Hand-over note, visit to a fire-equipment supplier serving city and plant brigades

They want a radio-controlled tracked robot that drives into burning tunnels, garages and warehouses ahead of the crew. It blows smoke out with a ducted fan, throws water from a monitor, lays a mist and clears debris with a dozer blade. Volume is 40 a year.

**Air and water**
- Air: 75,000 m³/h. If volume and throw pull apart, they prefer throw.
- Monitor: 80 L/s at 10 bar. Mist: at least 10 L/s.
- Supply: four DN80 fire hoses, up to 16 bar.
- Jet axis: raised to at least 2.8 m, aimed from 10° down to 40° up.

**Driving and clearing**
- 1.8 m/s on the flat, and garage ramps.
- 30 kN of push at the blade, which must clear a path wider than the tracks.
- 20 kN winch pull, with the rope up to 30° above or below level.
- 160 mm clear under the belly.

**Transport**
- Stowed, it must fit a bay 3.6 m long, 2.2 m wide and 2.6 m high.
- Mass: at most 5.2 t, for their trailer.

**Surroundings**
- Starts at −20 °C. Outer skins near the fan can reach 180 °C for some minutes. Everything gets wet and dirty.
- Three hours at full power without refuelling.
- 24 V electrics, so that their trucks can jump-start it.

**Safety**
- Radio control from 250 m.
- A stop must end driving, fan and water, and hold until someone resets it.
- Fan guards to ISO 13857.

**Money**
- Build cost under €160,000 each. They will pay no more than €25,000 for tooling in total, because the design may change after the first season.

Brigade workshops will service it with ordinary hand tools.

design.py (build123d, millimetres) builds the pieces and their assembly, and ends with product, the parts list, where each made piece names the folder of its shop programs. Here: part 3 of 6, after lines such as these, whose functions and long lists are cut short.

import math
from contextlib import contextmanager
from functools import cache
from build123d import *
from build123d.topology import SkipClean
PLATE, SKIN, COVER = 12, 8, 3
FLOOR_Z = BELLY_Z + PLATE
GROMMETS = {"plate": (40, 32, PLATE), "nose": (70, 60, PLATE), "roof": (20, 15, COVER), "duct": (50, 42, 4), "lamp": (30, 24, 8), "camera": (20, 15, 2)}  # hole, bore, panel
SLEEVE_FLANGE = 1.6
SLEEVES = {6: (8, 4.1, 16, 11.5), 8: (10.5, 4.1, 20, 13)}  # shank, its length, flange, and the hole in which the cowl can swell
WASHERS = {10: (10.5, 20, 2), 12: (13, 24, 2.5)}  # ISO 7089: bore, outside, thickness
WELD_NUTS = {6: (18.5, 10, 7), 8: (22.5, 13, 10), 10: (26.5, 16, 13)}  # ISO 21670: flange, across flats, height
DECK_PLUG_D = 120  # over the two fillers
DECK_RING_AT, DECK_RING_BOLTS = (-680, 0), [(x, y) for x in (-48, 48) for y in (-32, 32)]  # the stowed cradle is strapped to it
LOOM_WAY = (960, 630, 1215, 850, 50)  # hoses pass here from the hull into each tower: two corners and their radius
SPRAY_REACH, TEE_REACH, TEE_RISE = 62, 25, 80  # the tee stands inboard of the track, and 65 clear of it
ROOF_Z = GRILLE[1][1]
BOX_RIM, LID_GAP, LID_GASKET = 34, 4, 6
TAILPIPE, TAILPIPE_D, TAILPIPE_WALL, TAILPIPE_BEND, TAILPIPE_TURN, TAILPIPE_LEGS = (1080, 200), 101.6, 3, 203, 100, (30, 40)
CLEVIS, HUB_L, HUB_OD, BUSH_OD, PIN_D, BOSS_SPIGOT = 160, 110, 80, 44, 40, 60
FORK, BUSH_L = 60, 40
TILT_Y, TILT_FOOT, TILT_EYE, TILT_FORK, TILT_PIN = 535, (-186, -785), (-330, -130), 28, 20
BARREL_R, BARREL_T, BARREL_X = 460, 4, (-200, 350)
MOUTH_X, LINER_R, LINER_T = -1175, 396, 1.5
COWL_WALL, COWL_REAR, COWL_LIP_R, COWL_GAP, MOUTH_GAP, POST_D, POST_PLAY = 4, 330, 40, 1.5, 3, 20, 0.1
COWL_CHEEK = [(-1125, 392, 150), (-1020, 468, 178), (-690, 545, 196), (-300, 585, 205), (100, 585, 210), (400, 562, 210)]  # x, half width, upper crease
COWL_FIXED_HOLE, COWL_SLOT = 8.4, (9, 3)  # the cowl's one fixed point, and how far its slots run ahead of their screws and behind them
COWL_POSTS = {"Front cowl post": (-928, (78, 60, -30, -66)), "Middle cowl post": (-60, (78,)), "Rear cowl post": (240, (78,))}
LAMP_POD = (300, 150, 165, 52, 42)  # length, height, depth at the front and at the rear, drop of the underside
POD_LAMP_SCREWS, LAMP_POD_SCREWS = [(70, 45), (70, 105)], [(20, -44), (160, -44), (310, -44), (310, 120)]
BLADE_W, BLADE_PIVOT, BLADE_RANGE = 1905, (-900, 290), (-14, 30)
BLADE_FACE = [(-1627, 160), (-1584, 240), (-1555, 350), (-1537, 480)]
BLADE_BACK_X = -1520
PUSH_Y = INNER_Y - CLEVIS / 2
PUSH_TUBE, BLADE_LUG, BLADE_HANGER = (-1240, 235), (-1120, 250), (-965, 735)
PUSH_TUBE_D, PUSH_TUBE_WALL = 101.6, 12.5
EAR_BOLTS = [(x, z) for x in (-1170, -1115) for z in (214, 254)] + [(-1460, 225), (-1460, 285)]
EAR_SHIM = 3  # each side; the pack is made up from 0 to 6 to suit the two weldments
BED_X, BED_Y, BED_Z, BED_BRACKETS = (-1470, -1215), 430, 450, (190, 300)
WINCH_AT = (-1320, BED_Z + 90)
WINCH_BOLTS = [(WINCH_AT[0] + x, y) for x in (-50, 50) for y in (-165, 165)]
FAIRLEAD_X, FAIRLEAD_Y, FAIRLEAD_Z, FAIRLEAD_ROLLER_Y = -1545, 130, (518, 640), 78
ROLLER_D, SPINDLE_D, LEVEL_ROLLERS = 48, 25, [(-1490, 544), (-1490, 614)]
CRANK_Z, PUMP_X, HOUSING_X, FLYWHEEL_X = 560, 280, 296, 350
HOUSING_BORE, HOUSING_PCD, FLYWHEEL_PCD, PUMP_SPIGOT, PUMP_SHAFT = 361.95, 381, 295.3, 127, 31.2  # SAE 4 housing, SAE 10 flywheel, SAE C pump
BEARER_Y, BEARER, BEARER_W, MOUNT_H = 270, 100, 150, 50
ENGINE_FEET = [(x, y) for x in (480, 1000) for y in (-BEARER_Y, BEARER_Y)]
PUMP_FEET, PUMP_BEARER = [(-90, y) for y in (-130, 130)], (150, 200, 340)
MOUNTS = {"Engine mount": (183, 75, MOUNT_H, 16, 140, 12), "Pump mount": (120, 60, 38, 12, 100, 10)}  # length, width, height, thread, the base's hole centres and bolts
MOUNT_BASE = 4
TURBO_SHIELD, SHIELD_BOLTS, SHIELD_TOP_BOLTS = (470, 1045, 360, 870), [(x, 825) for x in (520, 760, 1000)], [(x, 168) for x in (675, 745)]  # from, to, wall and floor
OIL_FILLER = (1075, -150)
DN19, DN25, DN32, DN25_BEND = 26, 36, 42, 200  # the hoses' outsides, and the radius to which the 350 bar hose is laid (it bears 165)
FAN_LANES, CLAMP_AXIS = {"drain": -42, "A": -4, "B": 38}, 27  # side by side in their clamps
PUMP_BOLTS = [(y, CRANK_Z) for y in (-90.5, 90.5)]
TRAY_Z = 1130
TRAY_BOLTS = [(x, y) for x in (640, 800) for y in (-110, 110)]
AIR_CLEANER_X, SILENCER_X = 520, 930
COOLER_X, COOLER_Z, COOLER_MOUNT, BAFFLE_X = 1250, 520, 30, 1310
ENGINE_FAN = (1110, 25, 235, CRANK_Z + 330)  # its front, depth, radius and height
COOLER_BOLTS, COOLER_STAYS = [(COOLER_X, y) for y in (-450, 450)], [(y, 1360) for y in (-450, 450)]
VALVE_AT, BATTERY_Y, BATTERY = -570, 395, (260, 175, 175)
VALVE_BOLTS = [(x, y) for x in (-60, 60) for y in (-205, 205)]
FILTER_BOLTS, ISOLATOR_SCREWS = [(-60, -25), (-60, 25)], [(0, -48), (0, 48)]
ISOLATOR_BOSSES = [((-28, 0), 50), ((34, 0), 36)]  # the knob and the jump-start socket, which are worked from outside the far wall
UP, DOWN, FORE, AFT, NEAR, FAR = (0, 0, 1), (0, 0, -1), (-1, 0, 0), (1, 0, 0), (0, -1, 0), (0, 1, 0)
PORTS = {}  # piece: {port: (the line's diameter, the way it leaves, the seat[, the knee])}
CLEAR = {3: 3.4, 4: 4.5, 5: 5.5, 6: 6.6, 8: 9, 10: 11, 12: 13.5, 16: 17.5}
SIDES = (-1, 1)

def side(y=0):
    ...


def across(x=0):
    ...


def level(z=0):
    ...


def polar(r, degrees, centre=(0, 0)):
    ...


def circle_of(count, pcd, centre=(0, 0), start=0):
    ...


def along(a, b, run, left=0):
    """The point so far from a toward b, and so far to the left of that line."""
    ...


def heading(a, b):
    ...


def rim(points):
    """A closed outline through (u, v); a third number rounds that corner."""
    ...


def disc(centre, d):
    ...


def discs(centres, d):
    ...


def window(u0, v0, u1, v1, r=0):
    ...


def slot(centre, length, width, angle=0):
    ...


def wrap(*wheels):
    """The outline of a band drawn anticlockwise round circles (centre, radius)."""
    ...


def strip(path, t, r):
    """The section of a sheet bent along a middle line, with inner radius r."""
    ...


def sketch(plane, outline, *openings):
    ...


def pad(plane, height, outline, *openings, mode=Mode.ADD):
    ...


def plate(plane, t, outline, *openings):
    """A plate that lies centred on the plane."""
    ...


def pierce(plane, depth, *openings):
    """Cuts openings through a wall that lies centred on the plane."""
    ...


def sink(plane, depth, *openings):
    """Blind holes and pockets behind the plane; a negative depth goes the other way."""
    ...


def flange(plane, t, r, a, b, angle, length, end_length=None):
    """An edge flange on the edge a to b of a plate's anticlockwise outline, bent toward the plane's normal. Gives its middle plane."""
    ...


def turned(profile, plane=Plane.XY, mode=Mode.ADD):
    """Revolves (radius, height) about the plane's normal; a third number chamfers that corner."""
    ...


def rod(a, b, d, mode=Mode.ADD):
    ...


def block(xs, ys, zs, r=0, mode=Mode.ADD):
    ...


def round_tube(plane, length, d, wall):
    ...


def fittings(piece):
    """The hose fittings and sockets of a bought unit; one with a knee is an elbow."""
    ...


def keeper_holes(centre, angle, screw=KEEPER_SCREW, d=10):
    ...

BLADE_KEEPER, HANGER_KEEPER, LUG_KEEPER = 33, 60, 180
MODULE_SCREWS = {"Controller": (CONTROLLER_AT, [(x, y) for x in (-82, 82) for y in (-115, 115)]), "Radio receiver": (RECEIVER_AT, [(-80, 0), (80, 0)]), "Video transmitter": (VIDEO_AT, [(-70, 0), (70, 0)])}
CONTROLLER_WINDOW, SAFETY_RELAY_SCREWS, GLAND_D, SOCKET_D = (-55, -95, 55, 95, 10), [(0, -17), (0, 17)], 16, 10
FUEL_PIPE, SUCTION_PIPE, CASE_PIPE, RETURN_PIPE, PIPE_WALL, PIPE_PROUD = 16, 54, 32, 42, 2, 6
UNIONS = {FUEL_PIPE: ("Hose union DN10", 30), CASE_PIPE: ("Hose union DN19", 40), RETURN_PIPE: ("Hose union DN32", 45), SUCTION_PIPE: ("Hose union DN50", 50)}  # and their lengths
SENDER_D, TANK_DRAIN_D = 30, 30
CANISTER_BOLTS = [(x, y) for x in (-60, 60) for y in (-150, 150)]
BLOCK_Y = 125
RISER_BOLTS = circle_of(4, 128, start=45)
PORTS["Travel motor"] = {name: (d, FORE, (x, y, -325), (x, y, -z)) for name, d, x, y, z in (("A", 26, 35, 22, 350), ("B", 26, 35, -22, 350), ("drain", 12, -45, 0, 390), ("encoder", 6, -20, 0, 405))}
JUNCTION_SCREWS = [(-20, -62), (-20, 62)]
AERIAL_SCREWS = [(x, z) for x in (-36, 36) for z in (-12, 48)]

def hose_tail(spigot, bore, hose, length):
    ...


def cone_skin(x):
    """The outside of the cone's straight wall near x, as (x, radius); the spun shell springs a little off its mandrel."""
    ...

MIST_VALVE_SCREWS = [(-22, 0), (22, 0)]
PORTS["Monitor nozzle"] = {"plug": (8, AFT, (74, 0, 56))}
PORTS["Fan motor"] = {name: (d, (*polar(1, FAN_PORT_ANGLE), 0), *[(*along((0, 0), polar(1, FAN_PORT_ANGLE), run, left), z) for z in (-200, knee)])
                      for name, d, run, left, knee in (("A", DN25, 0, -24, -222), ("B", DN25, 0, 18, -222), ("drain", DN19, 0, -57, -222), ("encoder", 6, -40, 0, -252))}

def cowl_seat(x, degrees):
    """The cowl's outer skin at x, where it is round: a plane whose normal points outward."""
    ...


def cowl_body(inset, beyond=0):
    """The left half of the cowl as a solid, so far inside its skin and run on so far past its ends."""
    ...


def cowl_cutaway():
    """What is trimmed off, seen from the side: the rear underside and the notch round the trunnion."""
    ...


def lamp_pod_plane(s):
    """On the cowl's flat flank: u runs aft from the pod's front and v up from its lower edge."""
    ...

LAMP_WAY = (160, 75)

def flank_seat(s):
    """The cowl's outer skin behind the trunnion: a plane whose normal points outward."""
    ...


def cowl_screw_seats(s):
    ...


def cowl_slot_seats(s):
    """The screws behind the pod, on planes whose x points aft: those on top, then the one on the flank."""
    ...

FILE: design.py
@cache
def make_left_cowl():
    with BuildPart() as p:
        add(cowl_body(0))
        add(cowl_body(COWL_WALL, 10), mode=Mode.SUBTRACT)
        pierce(side(), 1400, rim(cowl_cutaway()))
        for seat in cowl_screw_seats(-1)[:len(COWL_POSTS["Front cowl post"][1])]:
            pierce(seat, 20, disc((0, 0), SLEEVES[8][3]))
        for seat in cowl_slot_seats(-1):
            pierce(seat, 20, slot(((COWL_SLOT[1] - COWL_SLOT[0]) / 2, 0), sum(COWL_SLOT) + SLEEVES[8][3], SLEEVES[8][3]))
        pierce(lamp_pod_plane(-1), 20, *[disc(at, COWL_FIXED_HOLE if at == LAMP_POD_SCREWS[1] else SLEEVES[6][3]) for at in LAMP_POD_SCREWS], *discs(POD_LAMP_SCREWS, 14), disc(LAMP_WAY, GROMMETS["lamp"][0]))
    return p.part


@cache
def make_right_cowl():
    with BuildPart() as p:
        add(mirror(make_left_cowl(), Plane.XZ, mode=Mode.PRIVATE))
    return p.part


def cowl_post(seat, foot):
    """It reaches from the cowl's seat on the far side to the radius of its foot."""
    length, lean = (seat.origin.Y - foot) / seat.z_dir.Y - COWL_WALL - POST_PLAY, math.asin(-seat.z_dir.X)
    with BuildPart() as p:
        pad(level(-length - 2), length + 2, disc((0, 0), POST_D))
        split(bisect_by=Plane((0, 0, -length), z_dir=(0, math.sin(lean), math.cos(lean))))
        sink(level(), 18, disc((0, 0), 8))
    return p.part


@cache
def make_front_cowl_post():
    return cowl_post(cowl_seat(COWL_POSTS["Front cowl post"][0], 0), LINER_R + LINER_T)


@cache
def make_middle_cowl_post():  # plug-welded in a hole of the barrel, like the rear one
    return cowl_post(cowl_seat(COWL_POSTS["Middle cowl post"][0], 0), BARREL_R + 0.5)


@cache
def make_rear_cowl_post():
    return cowl_post(cowl_seat(COWL_POSTS["Rear cowl post"][0], 0), BARREL_R + 0.5)


@cache
def make_flank_cowl_post():
    return cowl_post(flank_seat(1), BARREL_R + BARREL_T)


# Lamp pods, on their plane: x aft, y up, z out from the cowl

# Each pod is screwed through the cowl to a bracket on the outlet cone, so that its weight doesn't hang on the plastic.

POD_SHEET, POD_BRACKET, POD_LUG = 2, 6, 12
FLANK_ANGLE = heading(*COWL_CHEEK[1:3])
CAMERA_AT, CAMERA_WAY = (60, 90), (165, 60)
CAMERA_FOOT = [(CAMERA_AT[0] + s * 25, 0) for s in SIDES]
CAMERA_SCREWS = [polar(x - CAMERA_AT[0], -FLANK_ANGLE, CAMERA_AT) for x, y in CAMERA_FOOT]  # the camera looks along the jet, not along the flank
BRACKET_DEPTH = SLEEVES[6][1] + SLEEVE_FLANGE


@cache
def make_lamp_pod_base():
    length, height, front, rear, drop = LAMP_POD
    (u0, v0), *_, (u1, v1) = LAMP_POD_SCREWS
    with BuildPart() as p:
        plate(level(), BARREL_T, [(0, v0 - POD_LUG, 5), (u1 + POD_LUG, v0 - POD_LUG, 5), (u1 + POD_LUG, height, 5), (0, height)], *discs(POD_LAMP_SCREWS + LAMP_POD_SCREWS, CLEAR[6]), disc(LAMP_WAY, GROMMETS["lamp"][0]))
    return p.part


@cache
def make_pod_bracket():
    (u0, v0), *_, (u1, v1) = LAMP_POD_SCREWS
    with BuildPart() as p:
        plate(level(), POD_BRACKET, [(u0 - POD_LUG, v0 - POD_LUG, 5), (u1 + POD_LUG, v0 - POD_LUG, 5), (u1 + POD_LUG, v1 + POD_LUG, 5), (u1 - 25, v1 + POD_LUG, 5), (u1 - 90, 10, 30), (u0 - POD_LUG, 10, 5)], *discs(LAMP_POD_SCREWS, 6))
    return p.part


@cache
def make_pod_stay():
    behind = lamp_pod_plane(1).offset(BRACKET_DEPTH + POD_BRACKET)
    front, rear = (tuple(behind.from_local_coords((u, 0)))[:2] for u in (125, LAMP_POD_SCREWS[-1][0]))
    with BuildPart() as p:
        plate(level(), POD_BRACKET, [cone_skin(-870), cone_skin(-660), rear, front])
    return p.part


def lamp_pod(camera):
    length, height, front, rear, drop = LAMP_POD
    t, lean = POD_SHEET, math.radians(heading((0, front), (length, rear)))
    face = Plane((0, 0, front), (math.cos(lean), 0, math.sin(lean)), (-math.sin(lean), 0, math.cos(lean)))
    run, slope = math.dist((0, front), (length, rear)), math.degrees(math.atan2(front - BARREL_T, drop - 12))
    with BuildPart() as p:
        plate(face, t, window(0, 0, run, height - 2 * t))
        top = flange(face, t, t, (run, height - 2 * t), (0, height - 2 * t), -90, 20)
        low = flange(face, t, t, (0, 0), (run, 0), -slope, 20)
        for leg in (top, low):
            reach = lambda point, clear=BARREL_T + t / 2 * abs(leg.z_dir.Z): point + (leg.y_dir - leg.x_dir * (leg.y_dir.X / leg.x_dir.X)) * ((clear - point.Z) / (leg.y_dir - leg.x_dir * (leg.y_dir.X / leg.x_dir.X)).Z)
            a, b = leg.origin, leg.origin + leg.x_dir * run
            plate(leg, t, [tuple(leg.to_local_coords(point))[:2] for point in (a, b, reach(b), reach(a))])
        if camera:
            pierce(side(height), 10, *discs(CAMERA_SCREWS, CLEAR[6]), disc(CAMERA_WAY, GROMMETS["camera"][0]))
    return p.part


@cache
def make_left_lamp_pod():
    return lamp_pod(False)


@cache
def make_right_lamp_pod():
    with BuildPart() as p:
        add(mirror(lamp_pod(True), Plane.XY, mode=Mode.PRIVATE))
    return p.part


# Blade, push frame and fairlead

BLADE_L = BLADE_W - 2 * PLATE
EDGE_W, EDGE_T, EDGE_BEVEL, EDGE_LAND = 120, 12, 30, 5


@cache
def make_mouldboard():
    with BuildPart() as p:
        plate(side(), BLADE_L, strip(BLADE_FACE, SKIN, 20))
    return p.part


@cache
def make_cutting_edge():
    with BuildPart() as p:
        pad(across(-BLADE_L / 2), BLADE_L, [(0, 0), (EDGE_W, 0), (EDGE_W, EDGE_T), ((EDGE_T - EDGE_LAND) / math.tan(math.radians(EDGE_BEVEL)), EDGE_T), (0, EDGE_LAND)])
    return p.part


@cache
def make_blade_top_tube():
    with BuildPart() as p:
        round_tube(side(BLADE_L / 2), BLADE_L, 60.3, 5)
    return p.part


BLADE_TUBE_AT = along(BLADE_FACE[3], BLADE_FACE[2], 10, SKIN / 2 + 30.15)


@cache
def make_blade_back():
    x, heel = BLADE_BACK_X - SKIN / 2, along(BLADE_FACE[0], BLADE_FACE[1], 10, -SKIN / 2)
    with BuildPart() as p:
        plate(side(), BLADE_L, strip([(heel[0], heel[1] - SKIN / 2), (x, heel[1] - SKIN / 2), (x, BLADE_TUBE_AT[1] - math.sqrt(30.15 ** 2 - (BLADE_TUBE_AT[0] - BLADE_BACK_X) ** 2))], SKIN, 20))
    return p.part


@cache
def make_blade_end_plate():
    with BuildPart() as p:
        plate(side(), PLATE, [(-1652, 128, 8), (-1625, 125, 8), (-1528, 118, 15), (-1485, 425, 20), (-1468, 450, 20), (-1468, 505, 36), (-1542, 503, 30), (-1596, 245)], disc(along(*BLADE_FACE[1:3], 0, -25), 14))  # drain
        pierce(side(), PLATE, disc(BLADE_TUBE_AT, 6))
    return p.part


PUSH_HEEL, PUSH_BROW, PUSH_GAP = [(BLADE_BACK_X, 190), (-1400, 145, 200), (-1190, 140, 250)], [(-1290, 322, 300), (BLADE_BACK_X, 340)], 64
PUSH_OUT = PUSH_Y + PUSH_GAP / 2 + PLATE


@cache
def make_push_arm_plate():
    x, z = BLADE_PIVOT
    with BuildPart() as p:
        plate(side(), PLATE, [*PUSH_HEEL, (-1020, 222, 150), (x + 60, z - 62, 58), (x + 60, z + 68, 58), *PUSH_BROW], disc(BLADE_PIVOT, HUB_OD + 0.3), disc(PUSH_TUBE, PUSH_TUBE_D + 0.3))
        pierce(side(), PLATE, *discs(EAR_BOLTS, 12))
    return p.part


@cache
def make_blade_ear():
    with BuildPart() as p:
        plate(side(), PLATE, [*PUSH_HEEL, (-1085, 191, 15), (-1085, 300, 30), *PUSH_BROW], *discs(EAR_BOLTS, CLEAR[12]))
    return p.part


@cache
def make_ear_shim():
    with BuildPart() as p:
        plate(side(), EAR_SHIM, [(-1485, 200, 10), (-1092, 192, 10), (-1092, 290, 10), (-1485, 310, 10)], *discs(EAR_BOLTS, CLEAR[12]))
    return p.part


@cache
def make_push_tube():
    with BuildPart() as p:
        round_tube(side(PUSH_OUT), 2 * PUSH_OUT, PUSH_TUBE_D, PUSH_TUBE_WALL)
    return p.part


@cache
def make_push_lug():  # it stays clear of the cylinder's gland when the piston bottoms
    with BuildPart() as p:
        plate(side(), PLATE, wrap((PUSH_TUBE, 72), (BLADE_LUG, 50)), disc(PUSH_TUBE, PUSH_TUBE_D + 0.3))
        pierce(side(), PLATE, disc(BLADE_LUG, PIN_D), *keeper_holes(BLADE_LUG, LUG_KEEPER))
    return p.part


@cache
def make_winch_bed_bracket():
    top = BED_Z - SKIN
    with BuildPart() as p:
        plate(side(), PLATE, [(BLADE_BACK_X, 300), (-1330, 300, 40), (-1305, 170, 50), (-1172, 170, 50), (-1180, 330, 60), (BED_X[1], top), (BED_X[0], top), (-1480, 420), (BLADE_BACK_X, 420)], disc(PUSH_TUBE, PUSH_TUBE_D + 0.3))
    return p.part


@cache
def make_winch_bed():
    y, z = BED_Y - SKIN / 2, BED_Z - SKIN / 2
    with BuildPart() as p:
        pad(across(BED_X[0]), BED_X[1] - BED_X[0], strip([(-y, z - 66), (-y, z), (y, z), (y, z - 66)], SKIN, 20))
        pierce(level(z), SKIN, *discs(WINCH_BOLTS, CLEAR[10]))
    return p.part


SILL_T, SILL_BACK = 20, -1455


@cache
def make_fairlead_cheek():
    low, high = FAIRLEAD_Z
    with BuildPart() as p:
        plate(side(), SKIN, [(BED_X[0] + 3, BED_Z), (-1430, BED_Z), (-1440, 570, 60), (-1462, high + 14, 10), (-1565, high + 14, 5), (-1565, high - 8, 5), (-1522, high - 20, 15), (-1522, low + 14, 15), (-1565, low + 6, 5), (-1565, low - 14), (BED_X[0] + 3, low - 14)],
              *discs(LEVEL_ROLLERS, SPINDLE_D + 0.3))
    return p.part


def fairlead_plate(t, back, hole):
    """Between the upright rollers it is cut back behind the level ones, so that the rope meets rollers only."""
    y = FAIRLEAD_ROLLER_Y - ROLLER_D / 2 + 2
    half = [(back, FAIRLEAD_Y), (FAIRLEAD_X - 32, FAIRLEAD_Y, 15), (FAIRLEAD_X - 32, y, 20), (LEVEL_ROLLERS[0][0] - ROLLER_D / 2 + 6, y, 10)]
    with BuildPart() as p:
        plate(level(), t, half + [(x, -y, *r) for x, y, *r in half[::-1]])
        pierce(level(), t, *discs([(FAIRLEAD_X, s * FAIRLEAD_ROLLER_Y) for s in SIDES], hole))
    return p.part


@cache
def make_fairlead_top():
    return fairlead_plate(PLATE, FAIRLEAD_X + 75, CLEAR[16])


@cache
def make_fairlead_sill():
    return fairlead_plate(SILL_T, SILL_BACK, 16)


@cache
def make_fairlead_web():
    with BuildPart() as p:
        plate(across(SILL_BACK - PLATE / 2), PLATE, window(-FAIRLEAD_Y, BED_Z, FAIRLEAD_Y, FAIRLEAD_Z[0] - SILL_T))
    return p.part


@cache
def make_fairlead_spindle():  # it is the stainless roller's bearing, and goes in greased
    with BuildPart() as p:
        round_tube(level(), FAIRLEAD_Z[1] - FAIRLEAD_Z[0], SPINDLE_D, 4)
    return p.part


@cache
def make_fairlead_roller():
    length = FAIRLEAD_Z[1] - FAIRLEAD_Z[0] - 1
    with BuildPart() as p:
        turned([(SPINDLE_D / 2 + 0.5, 0, 0.5), (ROLLER_D / 2, 0, 2), (ROLLER_D / 2, length, 2), (SPINDLE_D / 2 + 0.5, length, 0.5)])
    return p.part


@cache
def make_level_roller():
    length = 2 * FAIRLEAD_Y - 2
    with BuildPart() as p:
        round_tube(level(-length / 2), length, ROLLER_D, (ROLLER_D - SPINDLE_D - 1) / 2)
    return p.part


@cache
def make_level_spindle():  # it bears in the cheeks, and is a little short, so that its washers clamp them
    half = FAIRLEAD_Y + SKIN - 0.5
    with BuildPart() as p:
        pad(level(-half), 2 * half, disc((0, 0), SPINDLE_D))
        for s in SIDES:
            sink(level(s * half), s * 30, disc((0, 0), 12))
    return p.part


# Hydraulic cylinders: the base pin lies along y at the origin, and the rod points to +x.
# Bore, rod, tube, stroke, closed length, neck, pin, eye, width of the base eye and of the rod eye

LIFT_CYLINDER = (63, 35, 75, 320, 635, 45, PIN_D, 66, HUB_L, FORK - 2)
TILT_CYLINDER = (40, 25, 50, 370, 575, 38, TILT_PIN, 40, TILT_FORK - 2, TILT_FORK - 2)
BLADE_CYLINDER = (80, 45, 95, 160, 396, 68, PIN_D, 68, FORK - 2, FORK - 2)
CYLINDER_BASE, PISTON, GLAND = 18, 36, 50


def cylinder_barrel(bore, rod_d, tube, stroke, closed, neck, pin, eye, base_w, rod_w):
    chamber = neck + CYLINDER_BASE
    front = chamber + PISTON + stroke + GLAND
    with BuildPart() as p:
        turned([(0, neck), (tube / 2, neck, 3), (tube / 2, front - 22), (tube / 2 + 2, front - 22), (tube / 2 + 2, front, 3), (rod_d / 2 + 0.05, front), (rod_d / 2 + 0.05, front - GLAND),
                (bore / 2, front - GLAND), (bore / 2, chamber), (0, chamber)], across())
        plate(side(), base_w, disc((0, 0), eye))
        block((0, neck + 2), (-rod_w * 0.4, rod_w * 0.4), (-eye * 0.35, eye * 0.35))
        pierce(side(), base_w, disc((0, 0), pin + 0.02))
    return p.part


def cylinder_rod(bore, rod_d, tube, stroke, closed, neck, pin, eye, base_w, rod_w):
    tail = neck + CYLINDER_BASE
    with BuildPart() as p:
        turned([(0, tail), (bore / 2 - 0.05, tail), (bore / 2 - 0.05, tail + PISTON), (rod_d / 2, tail + PISTON), (rod_d / 2, closed - pin / 2 - 3), (0, closed - pin / 2 - 3)], across())
        plate(side(), rod_w, disc((closed, 0), eye), disc((closed, 0), pin + 0.02))
    return p.part

def cylinder_valve(piece, sizes, start, length):
    """The load-holding valve block, which is welded on the barrel's +z side."""
    tube = sizes[2]
    with BuildPart() as p:
        block((start, start + length), (-tube * 0.36, tube * 0.36), (tube * 0.4, tube / 2 + 36), 4)
        for x in (start + 22, start + length - 22):
            rod((x, 0, tube / 2 + 30), (x, 0, tube / 2 + 54), 22)
        rod((start - 1, 0, 0), (start + length + 1, 0, 0), tube, Mode.SUBTRACT)
        fittings(piece)
    return p.part


PORTS["Lift counterbalance valve"] = {"A": (14, FORE, (60, -14, 60)), "B": (14, FORE, (60, 14, 60)), "plug": (6, FORE, (102, 0, 73), (102, 0, 105))}
PORTS["Tilt lock valve"] = {"A": (14, UP, (300, 0, 61)), "B": (14, UP, (330, 0, 61)), "plug": (6, FORE, (240, 0, 45))}
PORTS["Blade cylinder barrel"] = {"A": (16, FORE, (110, -33, 33), (110, -68, 68)), "B": (16, FORE, (215, -42, 16), (215, -84, 30)), "plug": (6, NEAR, (130, -47, 0))}


@cache
def make_lift_cylinder_barrel():
    return cylinder_barrel(*LIFT_CYLINDER)


@cache
def make_lift_cylinder_rod():
    return cylinder_rod(*LIFT_CYLINDER)


@cache
def make_lift_counterbalance_valve():
    return cylinder_valve("Lift counterbalance valve", LIFT_CYLINDER, 60, 85)


@cache
def make_tilt_cylinder_barrel():
    return cylinder_barrel(*TILT_CYLINDER)


@cache
def make_tilt_cylinder_rod():
    return cylinder_rod(*TILT_CYLINDER)


@cache
def make_tilt_lock_valve():
    return cylinder_valve("Tilt lock valve", TILT_CYLINDER, 240, 150)


@cache
def make_blade_cylinder_barrel():
    with BuildPart() as p:
        add(cylinder_barrel(*BLADE_CYLINDER))
        fittings("Blade cylinder barrel")
    return p.part


@cache
def make_blade_cylinder_rod():
    return cylinder_rod(*BLADE_CYLINDER)


# Power unit

FOOT_Z, PUMP_FOOT_Z = FLOOR_Z + BEARER + MOUNT_H, FLOOR_Z + PUMP_BEARER[1] + MOUNTS["Pump mount"][2]
PORTS["Turbocharger"] = {"air": (50, FORE, (640, 250, 980)), "exhaust": (50, (1, 0.3, 0), (800, 260, 980))}
PORTS["Diesel engine"] = {"water out": (38, UP, (1020, -138, 950), (1020, -375, 950)), "water in": (38, AFT, (1000, -170, 565), (1000, -300, 565)),
                          "fuel": (16, FORE, (430, -124, 830), (430, -160, 830)), "spill": (16, FORE, (440, -124, 870), (440, -200, 870)), "starter": (14, FORE, (560, -225, 600)), "earth": (14, NEAR, (425, -174, 520)),
                          "solenoid": (10, AFT, (800, -235, 600)), "alternator": (10, AFT, (920, -205, 790)), "ECU": (12, UP, (680, -124, 860), (680, -225, 860)),
                          "return": (7, UP, (720, -124, 860), (720, -225, 860))}
PORTS["Tandem pump"] = {"fan A": (DN25, UP, (232, -22, 655)), "fan B": (DN25, UP, (232, 22, 655)), "drain": (DN19, UP, (55, -30, 655)), "suction": (62, UP, (140, 0, 705)), "pressure": (DN25, FORE, (-150, -87, 520), (-150, -140, 520)),
                        "charge": (20, UP, (-290, 0, 624)), "boost": (20, UP, (-205, -30, 655)), "plug": (8, FAR, (-120, 50, 685)), "load sense": (12, FORE, (-230, -62, 495)), "case": (DN19, UP, (55, 30, 655))}
PORTS["Cooler pack"] = {"water in": (38, FORE, (1200, -375, 1360)), "water out": (38, FORE, (1200, -300, 565)),
                        **{name: (d, FORE, (1200, y, 565)) for name, d, y in (("oil in", DN32, 220), ("oil out", DN32, 272), ("case in", DN19, 316), ("case out", DN19, 352))}}
PORTS["Air cleaner"] = {"air": (50, DOWN, (-55, 218, 120), (-55, 250, 120))}
PORTS["Silencer"] = {"exhaust": (50, DOWN, (50, 278, 130), (50, 310, 130))}
PORTS["Oil filter"] = {"in": (DN32, UP, (0, -25, 104)), "out": (DN32, UP, (0, 25, 104))}
PORTS["Battery isolator"] = {"in": (14, AFT, (65, 15, 25)), "out": (14, UP, (0, 0, 45)), "fused": (7, AFT, (65, -15, 25))}
PORTS["Tank sender"] = {"plug": (6, FORE, (-21, 0, 12))}
SECTION = 46
VALVE_LINES = [("left track", -2.5, 26, (165, 200)), ("right track", 2.5, 26, (165, 200)), ("left lift", -1.5, 14, (245, 262)), ("right tilt", 1.5, 14, (245, 262)),
               ("right lift", -1.5, 14, (279, 296)), ("left tilt", 1.5, 14, (313, 330)), ("blade", -0.5, 16, (160, 180)), ("winch", 0.5, 16, (200, 220))]  # section, hose, heights of the elbows


def valve_ports():
    ports = {"pressure": (DN25, AFT, (70, -3.5 * SECTION, 60)), "return": (DN32, UP, (-20, 3.5 * SECTION, 130)), "bus": (20, UP, (0, -3.5 * SECTION, 130)),
             "load sense": (12, AFT, (70, -3.5 * SECTION, 27)), "leak": (16, UP, (48, 3.5 * SECTION, 130))}
    for name, section, d, heights in VALVE_LINES:
        way = FORE if name in ("blade", "winch") else AFT
        seats = (-18, -52) if name in ("right lift", "left tilt") else (52, 18) if "lift" in name or "tilt" in name else (40 * way[0], -40 * way[0])
        for letter, x, z in zip("AB", seats, heights):
            ports[f"{name} {letter}"] = (d, way, (x, section * SECTION, 130), (x, section * SECTION, z))
    for s in SIDES:
        ports[f"drain {s}"], ports[f"encoder {s}"] = (12, AFT, (70, s * 3.5 * SECTION, 115)), (6, AFT, (70, s * 3.5 * SECTION, 94))
        ports[f"sender {s}"] = (6, (0, s, 0), (0, s * (4 * SECTION - 1), 100))
    return {**ports, "blade plug": (6, FORE, (-70, 3.5 * SECTION, 115)), "winch plug": (6, FORE, (-70, 3.5 * SECTION, 90)), "pump plug": (8, AFT, (70, 3.5 * SECTION, 65))}


PORTS["Valve bank"] = valve_ports()


HOUSING_BOLTS, FLYWHEEL_BOLTS, HOUSING_D = circle_of(12, HOUSING_PCD, (0, CRANK_Z), 15), circle_of(8, FLYWHEEL_PCD, (0, CRANK_Z)), 404


@cache
def make_diesel_engine():
    x0, x1, z = FLYWHEEL_X + 50, 1050, CRANK_Z
    fan_x, fan_depth, fan_r, fan_z = ENGINE_FAN
    with BuildPart() as p:
        pad(across(x0), x1 - x0, [(-130, z - 255, 20), (130, z - 255, 20), (150, z - 110), (175, z - 100), (175, z + 60, 30), (125, z + 160, 30), (125, z + 340), (140, z + 345), (140, z + 450),
                                  (90, z + 455), (85, z + 535, 25), (-85, z + 535, 25), (-90, z + 455), (-140, z + 450), (-140, z + 345), (-125, z + 340), (-125, z + 160, 30), (-175, z + 60, 30), (-175, z - 100), (-150, z - 110)])
        rod((HOUSING_X, 0, z), (x0 + 2, 0, z), HOUSING_D)
        rod((HOUSING_X, 0, z), (FLYWHEEL_X, 0, z), HOUSING_BORE, Mode.SUBTRACT)
        for x, y in ENGINE_FEET:
            block((x - 45, x + 45), (math.copysign(140, y), y + math.copysign(45, y)), (FOOT_Z, FOOT_Z + 16), 10)
            block((x - 45, x + 45), (math.copysign(140, y), math.copysign(190, y)), (FOOT_Z, z - 60))
        rod((560, -215, z + 20), (800, -215, z + 20), 110)  # starter
        rod((780, -185, z + 250), (920, -185, z + 250), 140)  # alternator
        rod((480, -165, z + 400), (960, -165, z + 400), 70)  # inlet manifold
        for y, d in ((-70, 95), (30, 80)):  # the oil and the fuel filter hang at the front, behind the grille
            rod((x0 - 55, y, z + 290), (x0 - 55, y, z + 440), d)
        block((x0 - 100, x0 + 2), (-115, 75), (z + 425, z + 450), 10)
        rod((*OIL_FILLER, z - 40), (*OIL_FILLER, ROOF_Z - 70), 30)  # the oil filler, with the dipstick in its cap, ends under the roof's hatch
        rod((*OIL_FILLER, ROOF_Z - 70), (*OIL_FILLER, ROOF_Z - 40), 50)
        for height in (z - 45, z + 425):
            block((x1 - 5, OIL_FILLER[0] + 18), (OIL_FILLER[1] - 18, -110), (height, height + 20), 5)
        rod((x1, 0, z), (x1 + 35, 0, z), 170)
        rod((x1, 0, fan_z), (fan_x + fan_depth, 0, fan_z), 120)
        extrude([sketch(across(fan_x), [polar(r, 360 * k / 7 + a, (0, fan_z)) for r, a in ((50, -16), (fan_r, -15), (fan_r, 15), (50, 16))]) for k in range(7)], fan_depth)  # cooling fan
        extrude([sketch(level(z + 440), post) for post in discs(TRAY_BOLTS, 36)], TRAY_Z - z - 440)
        sink(level(TRAY_Z), 28, *discs(TRAY_BOLTS, 10))
        pierce(level(FOOT_Z + 8), 16, *discs(ENGINE_FEET, CLEAR[16]))
        sink(side(BLOCK_Y), -20, *discs(SHIELD_BOLTS, 8))
        sink(across(HOUSING_X), -30, *discs(HOUSING_BOLTS, 10))
        sink(across(FLYWHEEL_X), -22, *discs(FLYWHEEL_BOLTS, 10))
        fittings("Diesel engine")
    return p.part


@cache
def make_turbocharger():  # with the exhaust manifold
    z = CRANK_Z + 390
    with BuildPart() as p:
        rod((480, 180, z), (960, 180, z), 75)
        for k in range(4):
            rod((525 + 130 * k, 140, z), (525 + 130 * k, 180, z), 60)
        rod((640, 235, z + 30), (800, 235, z + 30), 150)
        fittings("Turbocharger")
    return p.part


@cache
def make_flywheel_coupling():
    with BuildPart() as p:
        pad(across(FLYWHEEL_X), -10, disc((0, CRANK_Z), 314.3), *discs(FLYWHEEL_BOLTS, CLEAR[10]))
        rod((PUMP_X + 14, 0, CRANK_Z), (FLYWHEEL_X, 0, CRANK_Z), 70)
        rod((PUMP_X, 0, CRANK_Z), (FLYWHEEL_X - 10, 0, CRANK_Z), PUMP_SHAFT + 0.05, Mode.SUBTRACT)
    return p.part


@cache
def make_pump_mounting_flange():
    with BuildPart() as p:
        pad(across(PUMP_X), HOUSING_X - PUMP_X, disc((0, CRANK_Z), HOUSING_D), *discs(HOUSING_BOLTS, CLEAR[10]))
        pad(across(HOUSING_X), 8, disc((0, CRANK_Z), HOUSING_BORE - 0.1))
        pierce(across(HOUSING_X), 40, disc((0, CRANK_Z), PUMP_SPIGOT + 0.05), *discs(PUMP_BOLTS, 16))
    return p.part


@cache
def make_tandem_pump():
    x, z = PUMP_X, CRANK_Z
    with BuildPart() as p:
        pad(across(x - 20), 20, window(-112, z - 85, 112, z + 85, 50), *discs(PUMP_BOLTS, CLEAR[16]))
        rod((x, 0, z), (x + 12, 0, z), PUMP_SPIGOT)
        rod((x, 0, z), (x + 56, 0, z), PUMP_SHAFT)
        for start, length in ((x - 250, 230), (x - 510, 230)):
            pad(across(start), length, window(-88, z - 100, 88, z + 95, 35))
            block((start + 50, start + 170), (-50, 50), (z + 90, z + 145), 8)
        rod((x - 600, 0, z), (x - 20, 0, z), 130)
        sink(across(x - 20), 500, *discs(PUMP_BOLTS, 44))
        block((PUMP_FEET[0][0] - 28, PUMP_FEET[0][0] + 28), (-155, 155), (PUMP_FOOT_Z, PUMP_FOOT_Z + 16), 10)
        block((PUMP_FEET[0][0] - 28, PUMP_FEET[0][0] + 28), (-70, 70), (PUMP_FOOT_Z, z - 90))
        pierce(level(PUMP_FOOT_Z + 8), 16, *discs(PUMP_FEET, CLEAR[12]))
        fittings("Tandem pump")
    return p.part


@cache
def make_cooler_pack():
    x, z = COOLER_X, COOLER_Z
    fan_x, fan_depth, fan_r, fan_z = ENGINE_FAN
    with BuildPart() as p:
        block((x - 50, x + 50), (-475, 475), (z, z + 8))
        for z0, z1, half in ((z + 8, z + 80, 50), (z + 80, z + 800, 40), (z + 800, z + 880, 50)):
            block((x - half, x + half), (-420, 420), (z0, z1), 6)
        pierce(across(x + 40), 12, *[window(-400, z + 100 + 28 * k, 400, z + 114 + 28 * k) for k in range(25)])
        block((x - 105, x - 39), (-420, 420), (z + 80, z + 800))  # the shroud
        block((x - 102, x - 40), (-417, 417), (z + 83, z + 797), mode=Mode.SUBTRACT)
        pad(across(fan_x + 8), x - 104 - fan_x - 8, disc((0, fan_z), 2 * fan_r + 36))
        sink(across(x - 60), 100, disc((0, fan_z), 2 * fan_r + 30))
        for y, height in COOLER_STAYS:
            pad(across(BAFFLE_X - COOLER_MOUNT), -8, window(y - 35, height - 25, y + 35, height + 25, 5), disc((y, height), CLEAR[10]))
        block((x - 45, x + 45), (-370, -200), (z + 880, z + 990), 15)  # the expansion tank, with its cap under the roof's hatch
        rod((x, -300, z + 990), (x, -300, z + 1030), 55)
        pierce(level(z + 4), 8, *discs(COOLER_BOLTS, CLEAR[10]))
        fittings("Cooler pack")
    return p.part


def canister(d, length):
    turned([(0, -length / 2), (d / 2, -length / 2, 15), (d / 2, length / 2, 15), (0, length / 2)], Plane((0, 0, d / 2 + 20), z_dir=(0, 1, 0)))
    for y in (-150, 150):
        block((-80, 80), (y - 18, y + 18), (0, 70))
    sink(level(), -20, *discs(CANISTER_BOLTS, 8))


@cache
def make_air_cleaner():
    with BuildPart() as p:
        canister(200, 440)
        fittings("Air cleaner")
    return p.part


@cache
def make_silencer():
    x, y = TAILPIPE[0] - SILENCER_X, TAILPIPE[1]
    with BuildPart() as p:
        canister(220, 560)
        rod((0, y, 130), (x + 45, y, 130), 90)
        rod((x, y, 130), (x, y, ROOF_Z - TRAY_Z + 20), 76)
        sink(level(ROOF_Z - TRAY_Z + 20), 320, disc((x, y), 72))
        fittings("Silencer")
    return p.part


@cache
def make_valve_bank():
    with BuildPart() as p:
        block((-80, 80), (-222, 222), (0, 14), 8)
        for k in range(8):
            y = (k - 3.5) * SECTION
            block((-70, 70), (y - 22, y + 22), (14, 130), 4)
            if 0 < k < 7:
                rod((-125, y, 70), (125, y, 70), 38)
        block((-60, 60), (-180, 180), (14, 120))
        pierce(level(7), 14, *discs(VALVE_BOLTS, CLEAR[10]))
        fittings("Valve bank")
    return p.part


PORTS["Battery"] = {"plus": (15.5, UP, (-100, 0, BATTERY[2])), "minus": (14, UP, (100, 0, BATTERY[2]))}  # EN 50342 posts: the plus is the thicker


@cache
def make_battery():
    length, width, height = BATTERY
    with BuildPart() as p:
        block((-length / 2, length / 2), (-width / 2, width / 2), (0, height), 8)
        fittings("Battery")
    return p.part


@cache
def make_filler_neck():
    with BuildPart() as p:
        turned([(27, -20), (30, -20), (30, 45), (40, 45), (40, 75, 5), (0, 75), (0, 70), (27, 70)])
    return p.part


@cache
def make_tank_sender():
    with BuildPart() as p:
        turned([(0, -470), (6, -470), (6, -10), (SENDER_D / 2, -10), (SENDER_D / 2, 0), (22, 0), (22, 24, 3), (0, 24)])
        fittings("Tank sender")
    return p.part


@cache
def make_tank_drain():
    with BuildPart() as p:
        turned([(0, -8), (TANK_DRAIN_D / 2, -8, 1), (TANK_DRAIN_D / 2, 6), (0, 6)])
        sink(level(-8), -7, rim(circle_of(6, 11.5)))
    return p.part


def hose_union(pipe, bore):
    return hose_tail(pipe - 2 * PIPE_WALL, bore, pipe + 8, UNIONS[pipe][1])


@cache
def make_hose_union_dn10():
    return hose_union(FUEL_PIPE, 9)


@cache
def make_hose_union_dn19():
    return hose_union(CASE_PIPE, 19)


@cache
def make_hose_union_dn32():
    return hose_union(RETURN_PIPE, 32)


@cache
def make_hose_union_dn50():
    return hose_union(SUCTION_PIPE, 45)


@cache
def make_oil_filter():
    with BuildPart() as p:
        block((-78, 40), (-42, 42), (0, 8), 8)
        block((-38, 40), (-52, 52), (6, 104), 8)
        turned([(0, 38), (48, 38), (48, 230, 12), (0, 230)], Plane((0, 0, 56), z_dir=(1, 0, 0)))
        pierce(level(4), 8, *discs(FILTER_BOLTS, CLEAR[8]))
        fittings("Oil filter")
    return p.part


@cache
def make_battery_isolator():
    (knob, knob_d), (socket, socket_d) = ISOLATOR_BOSSES
    with BuildPart() as p:
        add(module("Battery isolator", 130, 70, 45, ISOLATOR_SCREWS))
        pad(level(), -PLATE - 6, disc(knob, knob_d))
        pad(level(-PLATE - 6), -18, slot(knob, knob_d - 4, 12))
        pad(level(), -PLATE - 16, disc(socket, socket_d))
    return p.part


def rubber_mount(d, height, thread, stud):
    with BuildPart() as p:
        turned([(0, 0), (d / 2, 0), (d / 2, 2), (d * 0.46, height / 2), (d / 2, height - 2), (d / 2, height), (0, height)])
        if stud:
            pad(level(-stud), stud, disc((0, 0), thread))
        else:
            sink(level(), -height * 0.45, disc((0, 0), thread))
        sink(level(height), height * 0.45, disc((0, 0), thread))
    return p.part


# The power unit's 515 kg, centred at x = 584, stands on six mounts whose stiffness centres there too: it sinks 1.6 and stays level.
# On a slope of 15 degrees the silencer's stub moves 1.3 of its 9.8 of clearance. The mounts' caps interlock, so no rubber is pulled.

def captive_mount(length, width, height, thread, centres, bolt):
    with BuildPart() as p:
        pad(level(), MOUNT_BASE, window(-length / 2, -width / 2, length / 2, width / 2, width / 3), *discs([(k * centres / 2, 0) for k in SIDES], CLEAR[bolt]))
        turned([(0, 0), (width / 2 - 5, 0), (width / 2 - 5, height * 0.35), (width / 2, height * 0.35), (width / 2, height, 6), (0, height)])
        sink(level(height), height * 0.6, disc((0, 0), thread))
    return p.part


@cache
def make_engine_mount():
    return captive_mount(*MOUNTS["Engine mount"])


@cache
def make_pump_mount():
    return captive_mount(*MOUNTS["Pump mount"])


@cache
def make_cooler_mount():
    return rubber_mount(50, COOLER_MOUNT, 10, 16)


@cache
def make_cradle_buffer():  # the stowed cradle stands on it
    return rubber_mount(70, 70, 10, 20)


@cache
def make_box_mount():
    return rubber_mount(25, 20, 6, 0)


# Electrics: each seats on z = 0

PORTS["Controller"] = {name: (d, DOWN, (x, y, 0)) for name, d, x, y in (("boom", 45, 20, -62), ("left tower", 16, -35, -72), ("valves", 20, -35, -8), ("left camera", 8, 35, -10),
                                                                         ("engine", 12, 0, -5), ("right tower", 16, 0, 35), ("right camera", 8, 35, 70), ("siren", 6, -35, 70))}
PORTS["Controller"].update({name: (8, FAR, (x, 110, 24)) for name, x in (("control", -56), ("lamps", -30), ("drives", 24), ("water", 56))})
PORTS["Controller"].update({name: (8, UP, (x, y, 62)) for name, x, y in (("receiver", -30, 70), ("video", 30, 70), ("safety", 0, -70))})
PORTS["Radio receiver"] = {"bus": (8, UP, (25, 0, 55)), "stop": (8, UP, (-25, 0, 55)), "aerial": (6, FORE, (-65, -30, 35))}
PORTS["Video transmitter"] = {"bus": (8, UP, (0, 0, 40)), "aerial": (6, UP, (-30, -20, 40))}
PORTS["Coax bulkhead"] = {"inside": (6, UP, (0, 0, 10)), "outside": (6, DOWN, (0, 0, -10))}
PORTS["Safety relay"] = {name: (8, UP, (0, y, 114)) for name, y in (("buttons", -18), ("radio", 8), ("board", 34))}
PORTS["Boom angle sensor"] = {"plug": (6, NEAR, (0, -28, 14))}
PORTS["Spray valve"] = {"water": (20, UP, (0, 0, 60)), "plug": (6, FORE, (-35, 0, 35))}
PORTS["Siren"] = {"plug": (6, AFT, (60, 0, 40))}
PORTS["Reversing alarm"] = {"plug": (8, UP, (30, 0, 135))}
PORTS["Reversing camera"] = {"plug": (8, FORE, (-38, 0, 36))}
PORTS["Rear lamp"] = {"plug": (8, UP, (0, 0, 145))}
PORTS["Work lamp"] = {"plug": (6, NEAR, (0, -48, 35))}
PORTS["Pod lamp"] = {"plug": (8, AFT, (100, 0, 40))}
PORTS["Duct camera"] = {"plug": (8, AFT, (110, 0, 70))}
PORTS["Gas detector"] = {"plug": (6, FAR, (0, 68, 30))}
PORTS["Flasher"] = {"plug": (6, FAR, (0, 52, 30))}
PORTS["Aerial"] = {"commands": (6, NEAR, (0, -62, 63)), "video": (6, NEAR, (0, -62, 37))}
PORTS["Emergency stop box"] = {"plug": (8, FAR, (0, 34, 35))}
PORTS["Water valve"] = {"plug": (8, UP, (76, 0, 125))}
PORTS["Mist valve"] = {"plug": (6, AFT, (28, 0, 86))}
PORTS["Winch frame"] = {"A": (16, FAR, (16, 335, 68)), "B": (16, FAR, (-16, 335, 68)), "plug": (6, FAR, (0, 335, 87))}
PLUG_PITCH = 26  # a finger passes between two M12 plugs
TOWER_PLUGS = {"top 0": (-1, 3, FAR, 46), "top 1": (1, 3, FAR, 46), "top 2": (-1, 2, FAR, 59), "top 3": (1, 2, FAR, 59),
               "side": (1, 1, AFT, 46), "low 2": (-1, 1, NEAR, 59), "low 0": (-1, 0, NEAR, 46), "low 1": (1, 0, NEAR, 46)}  # column, row, way, the elbow's height
PORTS["Tower junction box"] = {name: (8, way, *[(column * PLUG_PITCH / 2, row * PLUG_PITCH - 33, z) for z in (34, height)]) for name, (column, row, way, height) in TOWER_PLUGS.items()}
PORTS["Tower junction box"]["trunk"] = (16, NEAR, (0, -46, 23))
PORTS["Cradle junction box"] = {"loom": (45, FAR, (55, 52, 52)), **{f"out {4 * row + k}": (8, FORE, (-80, (k - 1.5) * PLUG_PITCH, 18 + row * PLUG_PITCH)) for row in range(3) for k in range(4)}}


def module(piece, length, width, height, screws):
    """A sealed case on a base flange."""
    xs, ys = zip(*screws)
    with BuildPart() as p:
        block((-length / 2, length / 2), (-width / 2, width / 2), (0, height), 8)
        chamfer(p.edges().group_by(Axis.Z)[-1], 3)
        block((min(xs) - 12, max(xs) + 12), (min(ys) - 12, max(ys) + 12), (0, 5), 5)
        pierce(level(2.5), 5, *discs(screws, CLEAR[6]))
        fittings(piece)
    return p.part


@cache
def make_controller():
    return module("Controller", 140, 220, 62, MODULE_SCREWS["Controller"][1])


@cache
def make_radio_receiver():
    return module("Radio receiver", 130, 110, 55, MODULE_SCREWS["Radio receiver"][1])


@cache
def make_video_transmitter():
    return module("Video transmitter", 110, 80, 40, MODULE_SCREWS["Video transmitter"][1])


@cache
def make_safety_relay():
    with BuildPart() as p:
        case((-11.25, 11.25), (-49.5, 49.5), 114, SAFETY_RELAY_SCREWS, 5, 2)
        fittings("Safety relay")
    return p.part


def floor_fitting(bore):
    """It passes up through the box's floor, and seals under it."""
    with BuildPart() as p:
        turned([(bore / 2, -22), (7, -22), (9.5, -18), (9.5, 0), (GLAND_D / 2, 0), (GLAND_D / 2, 10), (bore / 2, 10)])
        pad(level(), -5, circle_of(6, 23), disc((0, 0), GLAND_D))
    return p.part


@cache
def make_cable_gland():
    return floor_fitting(7.2)


@cache
def make_box_vent():
    with BuildPart() as p:
        add(floor_fitting(5))
        pad(level(-22), 2, disc((0, 0), 12))  # the membrane
    return p.part


@cache
def make_coax_bulkhead():
    with BuildPart() as p:
        turned([(0, -10), (9.5, -10), (9.5, 0), (GLAND_D / 2, 0), (GLAND_D / 2, 10), (0, 10)])
        pad(level(), -5, circle_of(6, 23))
        fittings("Coax bulkhead")
    return p.part


@cache
def make_gland_nut():
    with BuildPart() as p:
        pad(level(), 4, circle_of(6, 22), disc((0, 0), GLAND_D))
    return p.part


@cache
def make_boom_angle_sensor():
    return module("Boom angle sensor", 48, 56, 26, [(-35, 0), (35, 0)])


@cache
def make_spray_valve():
    with BuildPart() as p:
        block((-35, 35), (-30, 30), (0, 60), 6)
        pad(level(-16), 16, disc((0, 0), 16))
        fittings("Spray valve")
    return p.part


@cache
def make_cradle_junction_box():
    return module("Cradle junction box", 160, 104, 88, JUNCTION_SCREWS)


@cache
def make_tower_junction_box():
    with BuildPart() as p:
        case((-32, 32), (-46, 58), 34, [(0, -20), (0, 20)], 6, 6)
        fittings("Tower junction box")
    return p.part


def case(xs, ys, height, screws, thread, r=10):
    """A housing with tapped holes in its seat."""
    block(xs, ys, (0, height), r)
    sink(level(), -14, *discs(screws, thread))


@cache
def make_siren():
    with BuildPart() as p:
        case((-48, 60), (-52, 52), 145, [(-30, 0), (30, 0)], 6)
        pierce(across(-48), 8, *[slot((0, 40 + 16 * k), 76, 7) for k in range(6)])
        fittings("Siren")
    return p.part


@cache
def make_reversing_alarm():
    with BuildPart() as p:
        case((-55, 55), (-36, 36), 135, [(-25, 0), (25, 0)], 8)
        rod((50, 0, 95), (72, 0, 95), 50)
        fittings("Reversing alarm")
    return p.part


@cache
def make_reversing_camera():
    with BuildPart() as p:
        case((-38, 38), (-26, 26), 56, [(-25, 0), (25, 0)], 8)
        rod((30, 0, 34), (52, 0, 34), 32)
        fittings("Reversing camera")
    return p.part


@cache
def make_rear_lamp():
    with BuildPart() as p:
        case((-38, 38), (-20, 20), 45, [(-25, 0), (25, 0)], 8)
        pad(across(-45), 95, window(-55, 40, 55, 145, 25))
        fittings("Rear lamp")
    return p.part


@cache
def make_work_lamp():
    with BuildPart() as p:
        case((-48, 48), (-48, 48), 62, [(-22, 0), (22, 0)], 8, 14)
        fittings("Work lamp")
    return p.part


@cache
def make_work_lamp_lens():
    with BuildPart() as p:
        block((-42, 42), (-42, 42), (62, 67), 10)
    return p.part


@cache
def make_pod_lamp():
    with BuildPart() as p:
        plate(side(), 118, [(14, 0), (100, 0), (100, 92), (30, 125), (14, 125)])
        sink(level(), -14, *discs([(x, y - LAMP_POD[1] / 2) for x, y in POD_LAMP_SCREWS], 6))
        fittings("Pod lamp")
    return p.part


@cache
def make_pod_lamp_lens():
    with BuildPart() as p:
        pad(across(8), 6, window(-52, 14, 52, 118, 16))
    return p.part


@cache
def make_duct_camera():
    with BuildPart() as p:
        block((15, 105), (-30, 25), (0, 26), 8)
        pad(across(-110), 220, window(-52, 22, 52, 100, 24))
        sink(across(-110), -5, *discs([(-22, 62), (22, 62)], 34))
        sink(level(), -14, *discs(CAMERA_FOOT, 6))
        fittings("Duct camera")
    return p.part


@cache
def make_camera_sunshade():
    with BuildPart() as p:
        pad(across(-160), 275, strip([(-58, 72), (-50, 101.5), (50, 101.5), (58, 72)], 3, 14))
    return p.part


@cache
def make_gas_detector():
    with BuildPart() as p:
        case((-36, 36), (-68, 68), 62, [(0, -45), (0, 45)], 6, 14)
        sink(level(62), 2, window(-24, 5, 24, 50, 5))
        fittings("Gas detector")
    return p.part


@cache
def make_flasher():
    with BuildPart() as p:
        case((-40, 40), (-52, 52), 84, [(0, -30), (0, 30)], 6, 14)
        sink(level(84), 6, window(-28, -38, 28, 38, 8))
        rod((0, 0, 46), (0, -105, 46), 62)
        fittings("Flasher")
    return p.part


@cache
def make_aerial():
    with BuildPart() as p:
        case((-46, 46), (-26, 62), 24, AERIAL_SCREWS, 8, 6)
        turned([(0, -62), (32, -62), (32, 490, 6), (0, 490)], Plane((0, 0, 50), z_dir=(0, 1, 0)))
        fittings("Aerial")
    return p.part


STOP_SCREWS = [(-24, -27), (24, 27)]


@cache
def make_emergency_stop_box():
    with BuildPart() as p:
        block((-34, 34), (-34, 34), (0, 53), 5)
        pierce(level(26), 54, *discs(STOP_SCREWS + [(-u, v) for u, v in STOP_SCREWS], CLEAR[4]))
        fittings("Emergency stop box")
    return p.part


@cache
def make_emergency_stop_button():
    with BuildPart() as p:
        turned([(0, 53), (14, 53), (14, 73), (20, 73), (20, 92, 6), (0, 92)])
    return p.part


# Water fittings

@cache
def make_inlet_coupling():
    with BuildPart() as p:
        turned([(40, 50), (44.45, 50), (44.45, 125), (54, 125), (54, 165, 2), (40, 165)])
    return p.part


@cache
def make_coupling_cap():
    with BuildPart() as p:
        turned([(0, 165), (54, 165), (54, 150), (62, 150), (62, 190, 8), (35, 205), (0, 205)])
    return p.part


VALVE_L, SPRAY_TAP = 290, (-50, 160)


@cache
def make_water_valve():
    with BuildPart() as p:
        turned([(32.5, 0), (76, 0), (76, 12, 1), (47, 12), (47, 200), (43, 205), (43, 215), (49, 215), (49, VALVE_L, 3), (32.5, VALVE_L)])
        block((40, 95), (-30, 30), (45, 125), 8)
        rod((-36, 0, SPRAY_TAP[1]), (SPRAY_TAP[0], 0, SPRAY_TAP[1]), 34)
        sink(across(SPRAY_TAP[0]), -20, disc((0, SPRAY_TAP[1]), 16))
        fittings("Water valve")
        pierce(level(6), 12, *discs(RISER_BOLTS, CLEAR[10]))
    return p.part


MIST_VALVE_AXIS, MIST_VALVE_L = 35, 124


@cache
def make_mist_valve():
    with BuildPart() as p:
        case((-35, 35), (-28, 28), 66, MIST_VALVE_SCREWS, 6, 6)
        block((-28, 28), (-25, 25), (66, 104), 8)
        rod((-MIST_VALVE_L / 2, 0, MIST_VALVE_AXIS), (MIST_VALVE_L / 2, 0, MIST_VALVE_AXIS), 42)
        fittings("Mist valve")
    return p.part


@cache
def make_drain_cock():
    with BuildPart() as p:
        turned([(5, -6), (8.6, -6), (8.6, 4), (12, 4), (12, 32, 2), (7, 32), (7, 40), (0, 40), (0, 12), (5, 12)])
        block((8, 22), (-4, 4), (8, 30), 2)
    return p.part


def spray_fitting(reach, rise, drop, ports):
    with BuildPart() as p:
        turned([(0, -14), (5, -14), (5, 0), (11, 0), (11, 8), (8, 8), (8, reach + 10), (0, reach + 10)])
        rod((0, -drop, reach), (0, rise + 4, reach), 15)
        rod((-42 if ports == 2 else -13, rise, reach), (42, rise, reach), 23)
    return p.part


@cache
def make_spray_nozzle():
    return spray_fitting(SPRAY_REACH, 0, 42, 2)


@cache
def make_spray_end_nozzle():  # it closes the line
    return spray_fitting(SPRAY_REACH, 0, 42, 1)


@cache
def make_spray_tee():
    return spray_fitting(TEE_REACH, TEE_RISE, 14, 2)


# Winch, about the drum's axis

@cache
def make_winch_frame():
    drop = BED_Z - WINCH_AT[1]
    with BuildPart() as p:
        for s in SIDES:
            plate(side(s * 165), 44, [(-70, drop), (70, drop), (72, 62, 50), (-72, 62, 50)])
        rod((-58, -165, -68), (-58, 165, -68), 16)
        rod((0, -187, 0), (0, 187, 0), 40)
        rod((0, 180, 0), (0, 255, 0), 144)
        rod((0, 180, 0), (0, 370, 0), 92)
        block((-35, 35), (262, 335), (30, 95), 6)
        fittings("Winch frame")
        sink(level(drop), -22, *discs([(x - WINCH_AT[0], y) for x, y in WINCH_BOLTS], 10))
    return p.part


@cache
def make_winch_drum():
    rope = [(r, -130 + 10 * k + z) for k in range(26) for r, z in ((60, 0), (64, 5))]
    with BuildPart() as p:
        turned([(20.05, -142.7), (78, -142.7), (78, -130), *rope, (60, 130), (78, 130), (78, 142.7), (20.05, 142.7)], side())
    return p.part


@cache
def make_winch_hook():
    with BuildPart() as p:
        plate(side(), 28, [(0, 18, 14), (38, 20, 20), (58, 0, 12), (128, 0, 25), (128, 80, 30), (62, 82, 10), (38, 54, 10), (0, 56, 14)], disc((18, 37), 16), rim([(62, 26, 8), (104, 22, 14), (104, 60, 14), (68, 66, 5)]))
    return p.part


@cache
def make_side_reflector():
    with BuildPart() as p:
        turned([(0, -12), (3, -12), (3, 0), (36, 0), (36, 6, 2), (0, 6)])
    return p.part


@cache
def make_rope_sign():  # steeper pulls would overload the fairlead's foot
    with BuildPart() as p:
        pad(level(), 1, window(-15, -100, 15, 100, 4))
    return p.part


@cache
def make_deck_ring():  # the ring lies folded down
    with BuildPart() as p:
        pad(level(), 6, window(-62, -46, 62, 46, 10), *discs(DECK_RING_BOLTS, CLEAR[8]))
        pad(level(6), 12, window(-32, -38, 32, 38, 20), window(-20, -26, 20, 26, 8))
        plate(side(), 30, [(10, 6), (38, 6), (38, 23, 8), (10, 23, 8)])
    return p.part


# Standard parts

@cache
def make_pivot_bush():
    with BuildPart() as p:
        Cylinder(BUSH_OD / 2, BUSH_L, align=(Align.CENTER, Align.CENTER, Align.MIN))
        chamfer(p.edges().filter_by(GeomType.CIRCLE), 1, math.tan(math.radians(20)), reference=p.faces().filter_by(GeomType.CYLINDER)[0])
        Cylinder(PIN_D / 2, 3 * BUSH_L, mode=Mode.SUBTRACT)
        chamfer(p.edges().filter_by(GeomType.CIRCLE).filter_by(lambda e: abs(e.radius - PIN_D / 2) < 0.01), 0.4)
        with Locations((0, -BUSH_OD / 2, 0)):
            Box(0.1 + 0.008 * BUSH_OD, BUSH_OD, 3 * BUSH_L, mode=Mode.SUBTRACT)  # the joint
    return p.part


@cache
def make_grease_nipple():
    with BuildPart() as p:
        turned([(0, -5.5), (5, -5.5, 0.6), (5, 0), (3, 0), (3, 3), (2.45, 4.4), (2.45, 5.8), (3.25, 6.8), (3.25, 7.9), (1.6, 10.5), (0, 10.5)])
        with BuildSketch():
            RegularPolygon(5.5, 6, major_radius=False, rotation=30)
        extrude(amount=3)
        sink(level(10.5), 0.5, disc((0, 0), 2))
        with Locations((0, 0, 9.6)):
            Sphere(0.9)  # the ball that closes it
        sink(level(3), 8.5, disc((0, 0), 2.5))
    return p.part


@cache
def make_pipe_clamp():
    with BuildPart() as p:
        pad(across(-15), 30, window(-32, 0, 32, 38, 4), *discs([(-17, 21), (17, 21)], 15))
        pad(level(-8), 8, disc((0, 0), 6))
    return p.part


@cache
def make_loom_clamp():
    with BuildPart() as p:
        pad(across(-15), 30, [(-29.5, 0), (29.5, 0), (29.5, 60, 14), (-29.5, 60, 14)], window(-27, 5, 27, 57, 12))
        pad(level(-8), 8, disc((0, 0), 6))
    return p.part


ENCODER_LANE = (FAN_LANES["drain"], CLAMP_AXIS + 20)


@cache
def make_fan_hose_clamp():
    with BuildPart() as p:
        pad(across(-15), 30, window(-62, 0, 62, 2 * CLAMP_AXIS, 4), disc(ENCODER_LANE, 7), *[disc((y, CLAMP_AXIS), (DN19 if name == "drain" else DN25) + 1) for name, y in FAN_LANES.items()])
        pad(level(-8), 8, disc((0, 0), 6))
    return p.part


@cache
def make_board_standoff():
    with BuildPart() as p:
        pad(level(), 10, circle_of(6, 6.35))
        pad(level(-5), 5, disc((0, 0), 3))
        sink(level(10), 7, disc((0, 0), 3))
    return p.part


def grommet(kind):
    """The panel's outer face lies on z = 0."""
    hole, bore, panel = GROMMETS[kind]
    (rim, proud), barb = (5, 3) if kind == "duct" else (2.5, 2), hole / 2 + 0.8  # on the curved duct the lip is wider
    with BuildPart() as p:
        turned([(bore / 2, proud), (bore / 2, -panel - 2), (hole / 2 - 0.5, -panel - 2), (barb, -panel - 0.5), (barb, -panel), (hole / 2, -panel), (hole / 2, 0), (hole / 2 + rim, 0), (hole / 2 + rim, proud, 0.8)])
    return p.part


@cache
def make_plate_grommet():
    return grommet("plate")


@cache
def make_nose_grommet():
    return grommet("nose")


@cache
def make_roof_grommet():
    return grommet("roof")


@cache
def make_duct_grommet():
    return grommet("duct")


@cache
def make_lamp_grommet():
    return grommet("lamp")


@cache
def make_camera_grommet():
    return grommet("camera")


@cache
def make_way_grommet():  # it lines the edge of the hoses' way into a tower
    x0, z0, x1, z1, r = LOOM_WAY
    outline = lambda out: window(x0 - out, z0 - out, x1 + out, z1 + out, r + out)
    with BuildPart() as p:
        plate(side(), PLATE, outline(0), outline(-4))
        for s in SIDES:
            plate(side(s * (PLATE / 2 + 1.5)), 3, outline(8), outline(-4))
    return p.part


@cache
def make_deck_plug():
    r = DECK_PLUG_D / 2
    with BuildPart() as p:
        turned([(0, 0), (r - 4, 0), (r - 4, -COVER - 3), (r - 0.5, -COVER - 3), (r + 0.8, -COVER - 0.5), (r + 0.8, -COVER), (r, -COVER), (r, 0), (r + 5, 0), (r + 5, 2, 1), (0, 2)])
    return p.part


def spacer_sleeve(d):
    """It passes the screw's force through the cowl, so that the plastic isn't squeezed."""
    shank, length, head, hole = SLEEVES[d]
    with BuildPart() as p:
        turned([(d / 2 + 0.2, -length), (shank / 2, -length), (shank / 2, 0), (head / 2, 0), (head / 2, SLEEVE_FLANGE), (d / 2 + 0.2, SLEEVE_FLANGE)])
    return p.part


@cache
def make_spacer_sleeve_m6():
    return spacer_sleeve(6)


@cache
def make_spacer_sleeve_m8():
    return spacer_sleeve(8)


def weld_nut(d):
    collar, flats, height = WELD_NUTS[d]
    with BuildPart() as p:
        with BuildSketch():
            RegularPolygon(flats / 2, 6, major_radius=False)
        extrude(amount=height)
        pad(level(), d / 4, disc((0, 0), collar))
        pierce(level(), 3 * height, disc((0, 0), d))
    return p.part


@cache
def make_weld_nut_m6():
    return weld_nut(6)


@cache
def make_weld_nut_m8():
    return weld_nut(8)


@cache
def make_weld_nut_m10():
    return weld_nut(10)


@cache
def make_lid_socket():
    with BuildPart() as p:
        turned([(0, -12), (SOCKET_D / 2, -12, 1), (SOCKET_D / 2, 0), (6.5, 0), (6.5, LID_GAP), (3, LID_GAP), (3, -9), (0, -9)])
    return p.part


@cache
def make_washer(d):  # ISO 7089
    return flat_ring(*WASHERS[d])
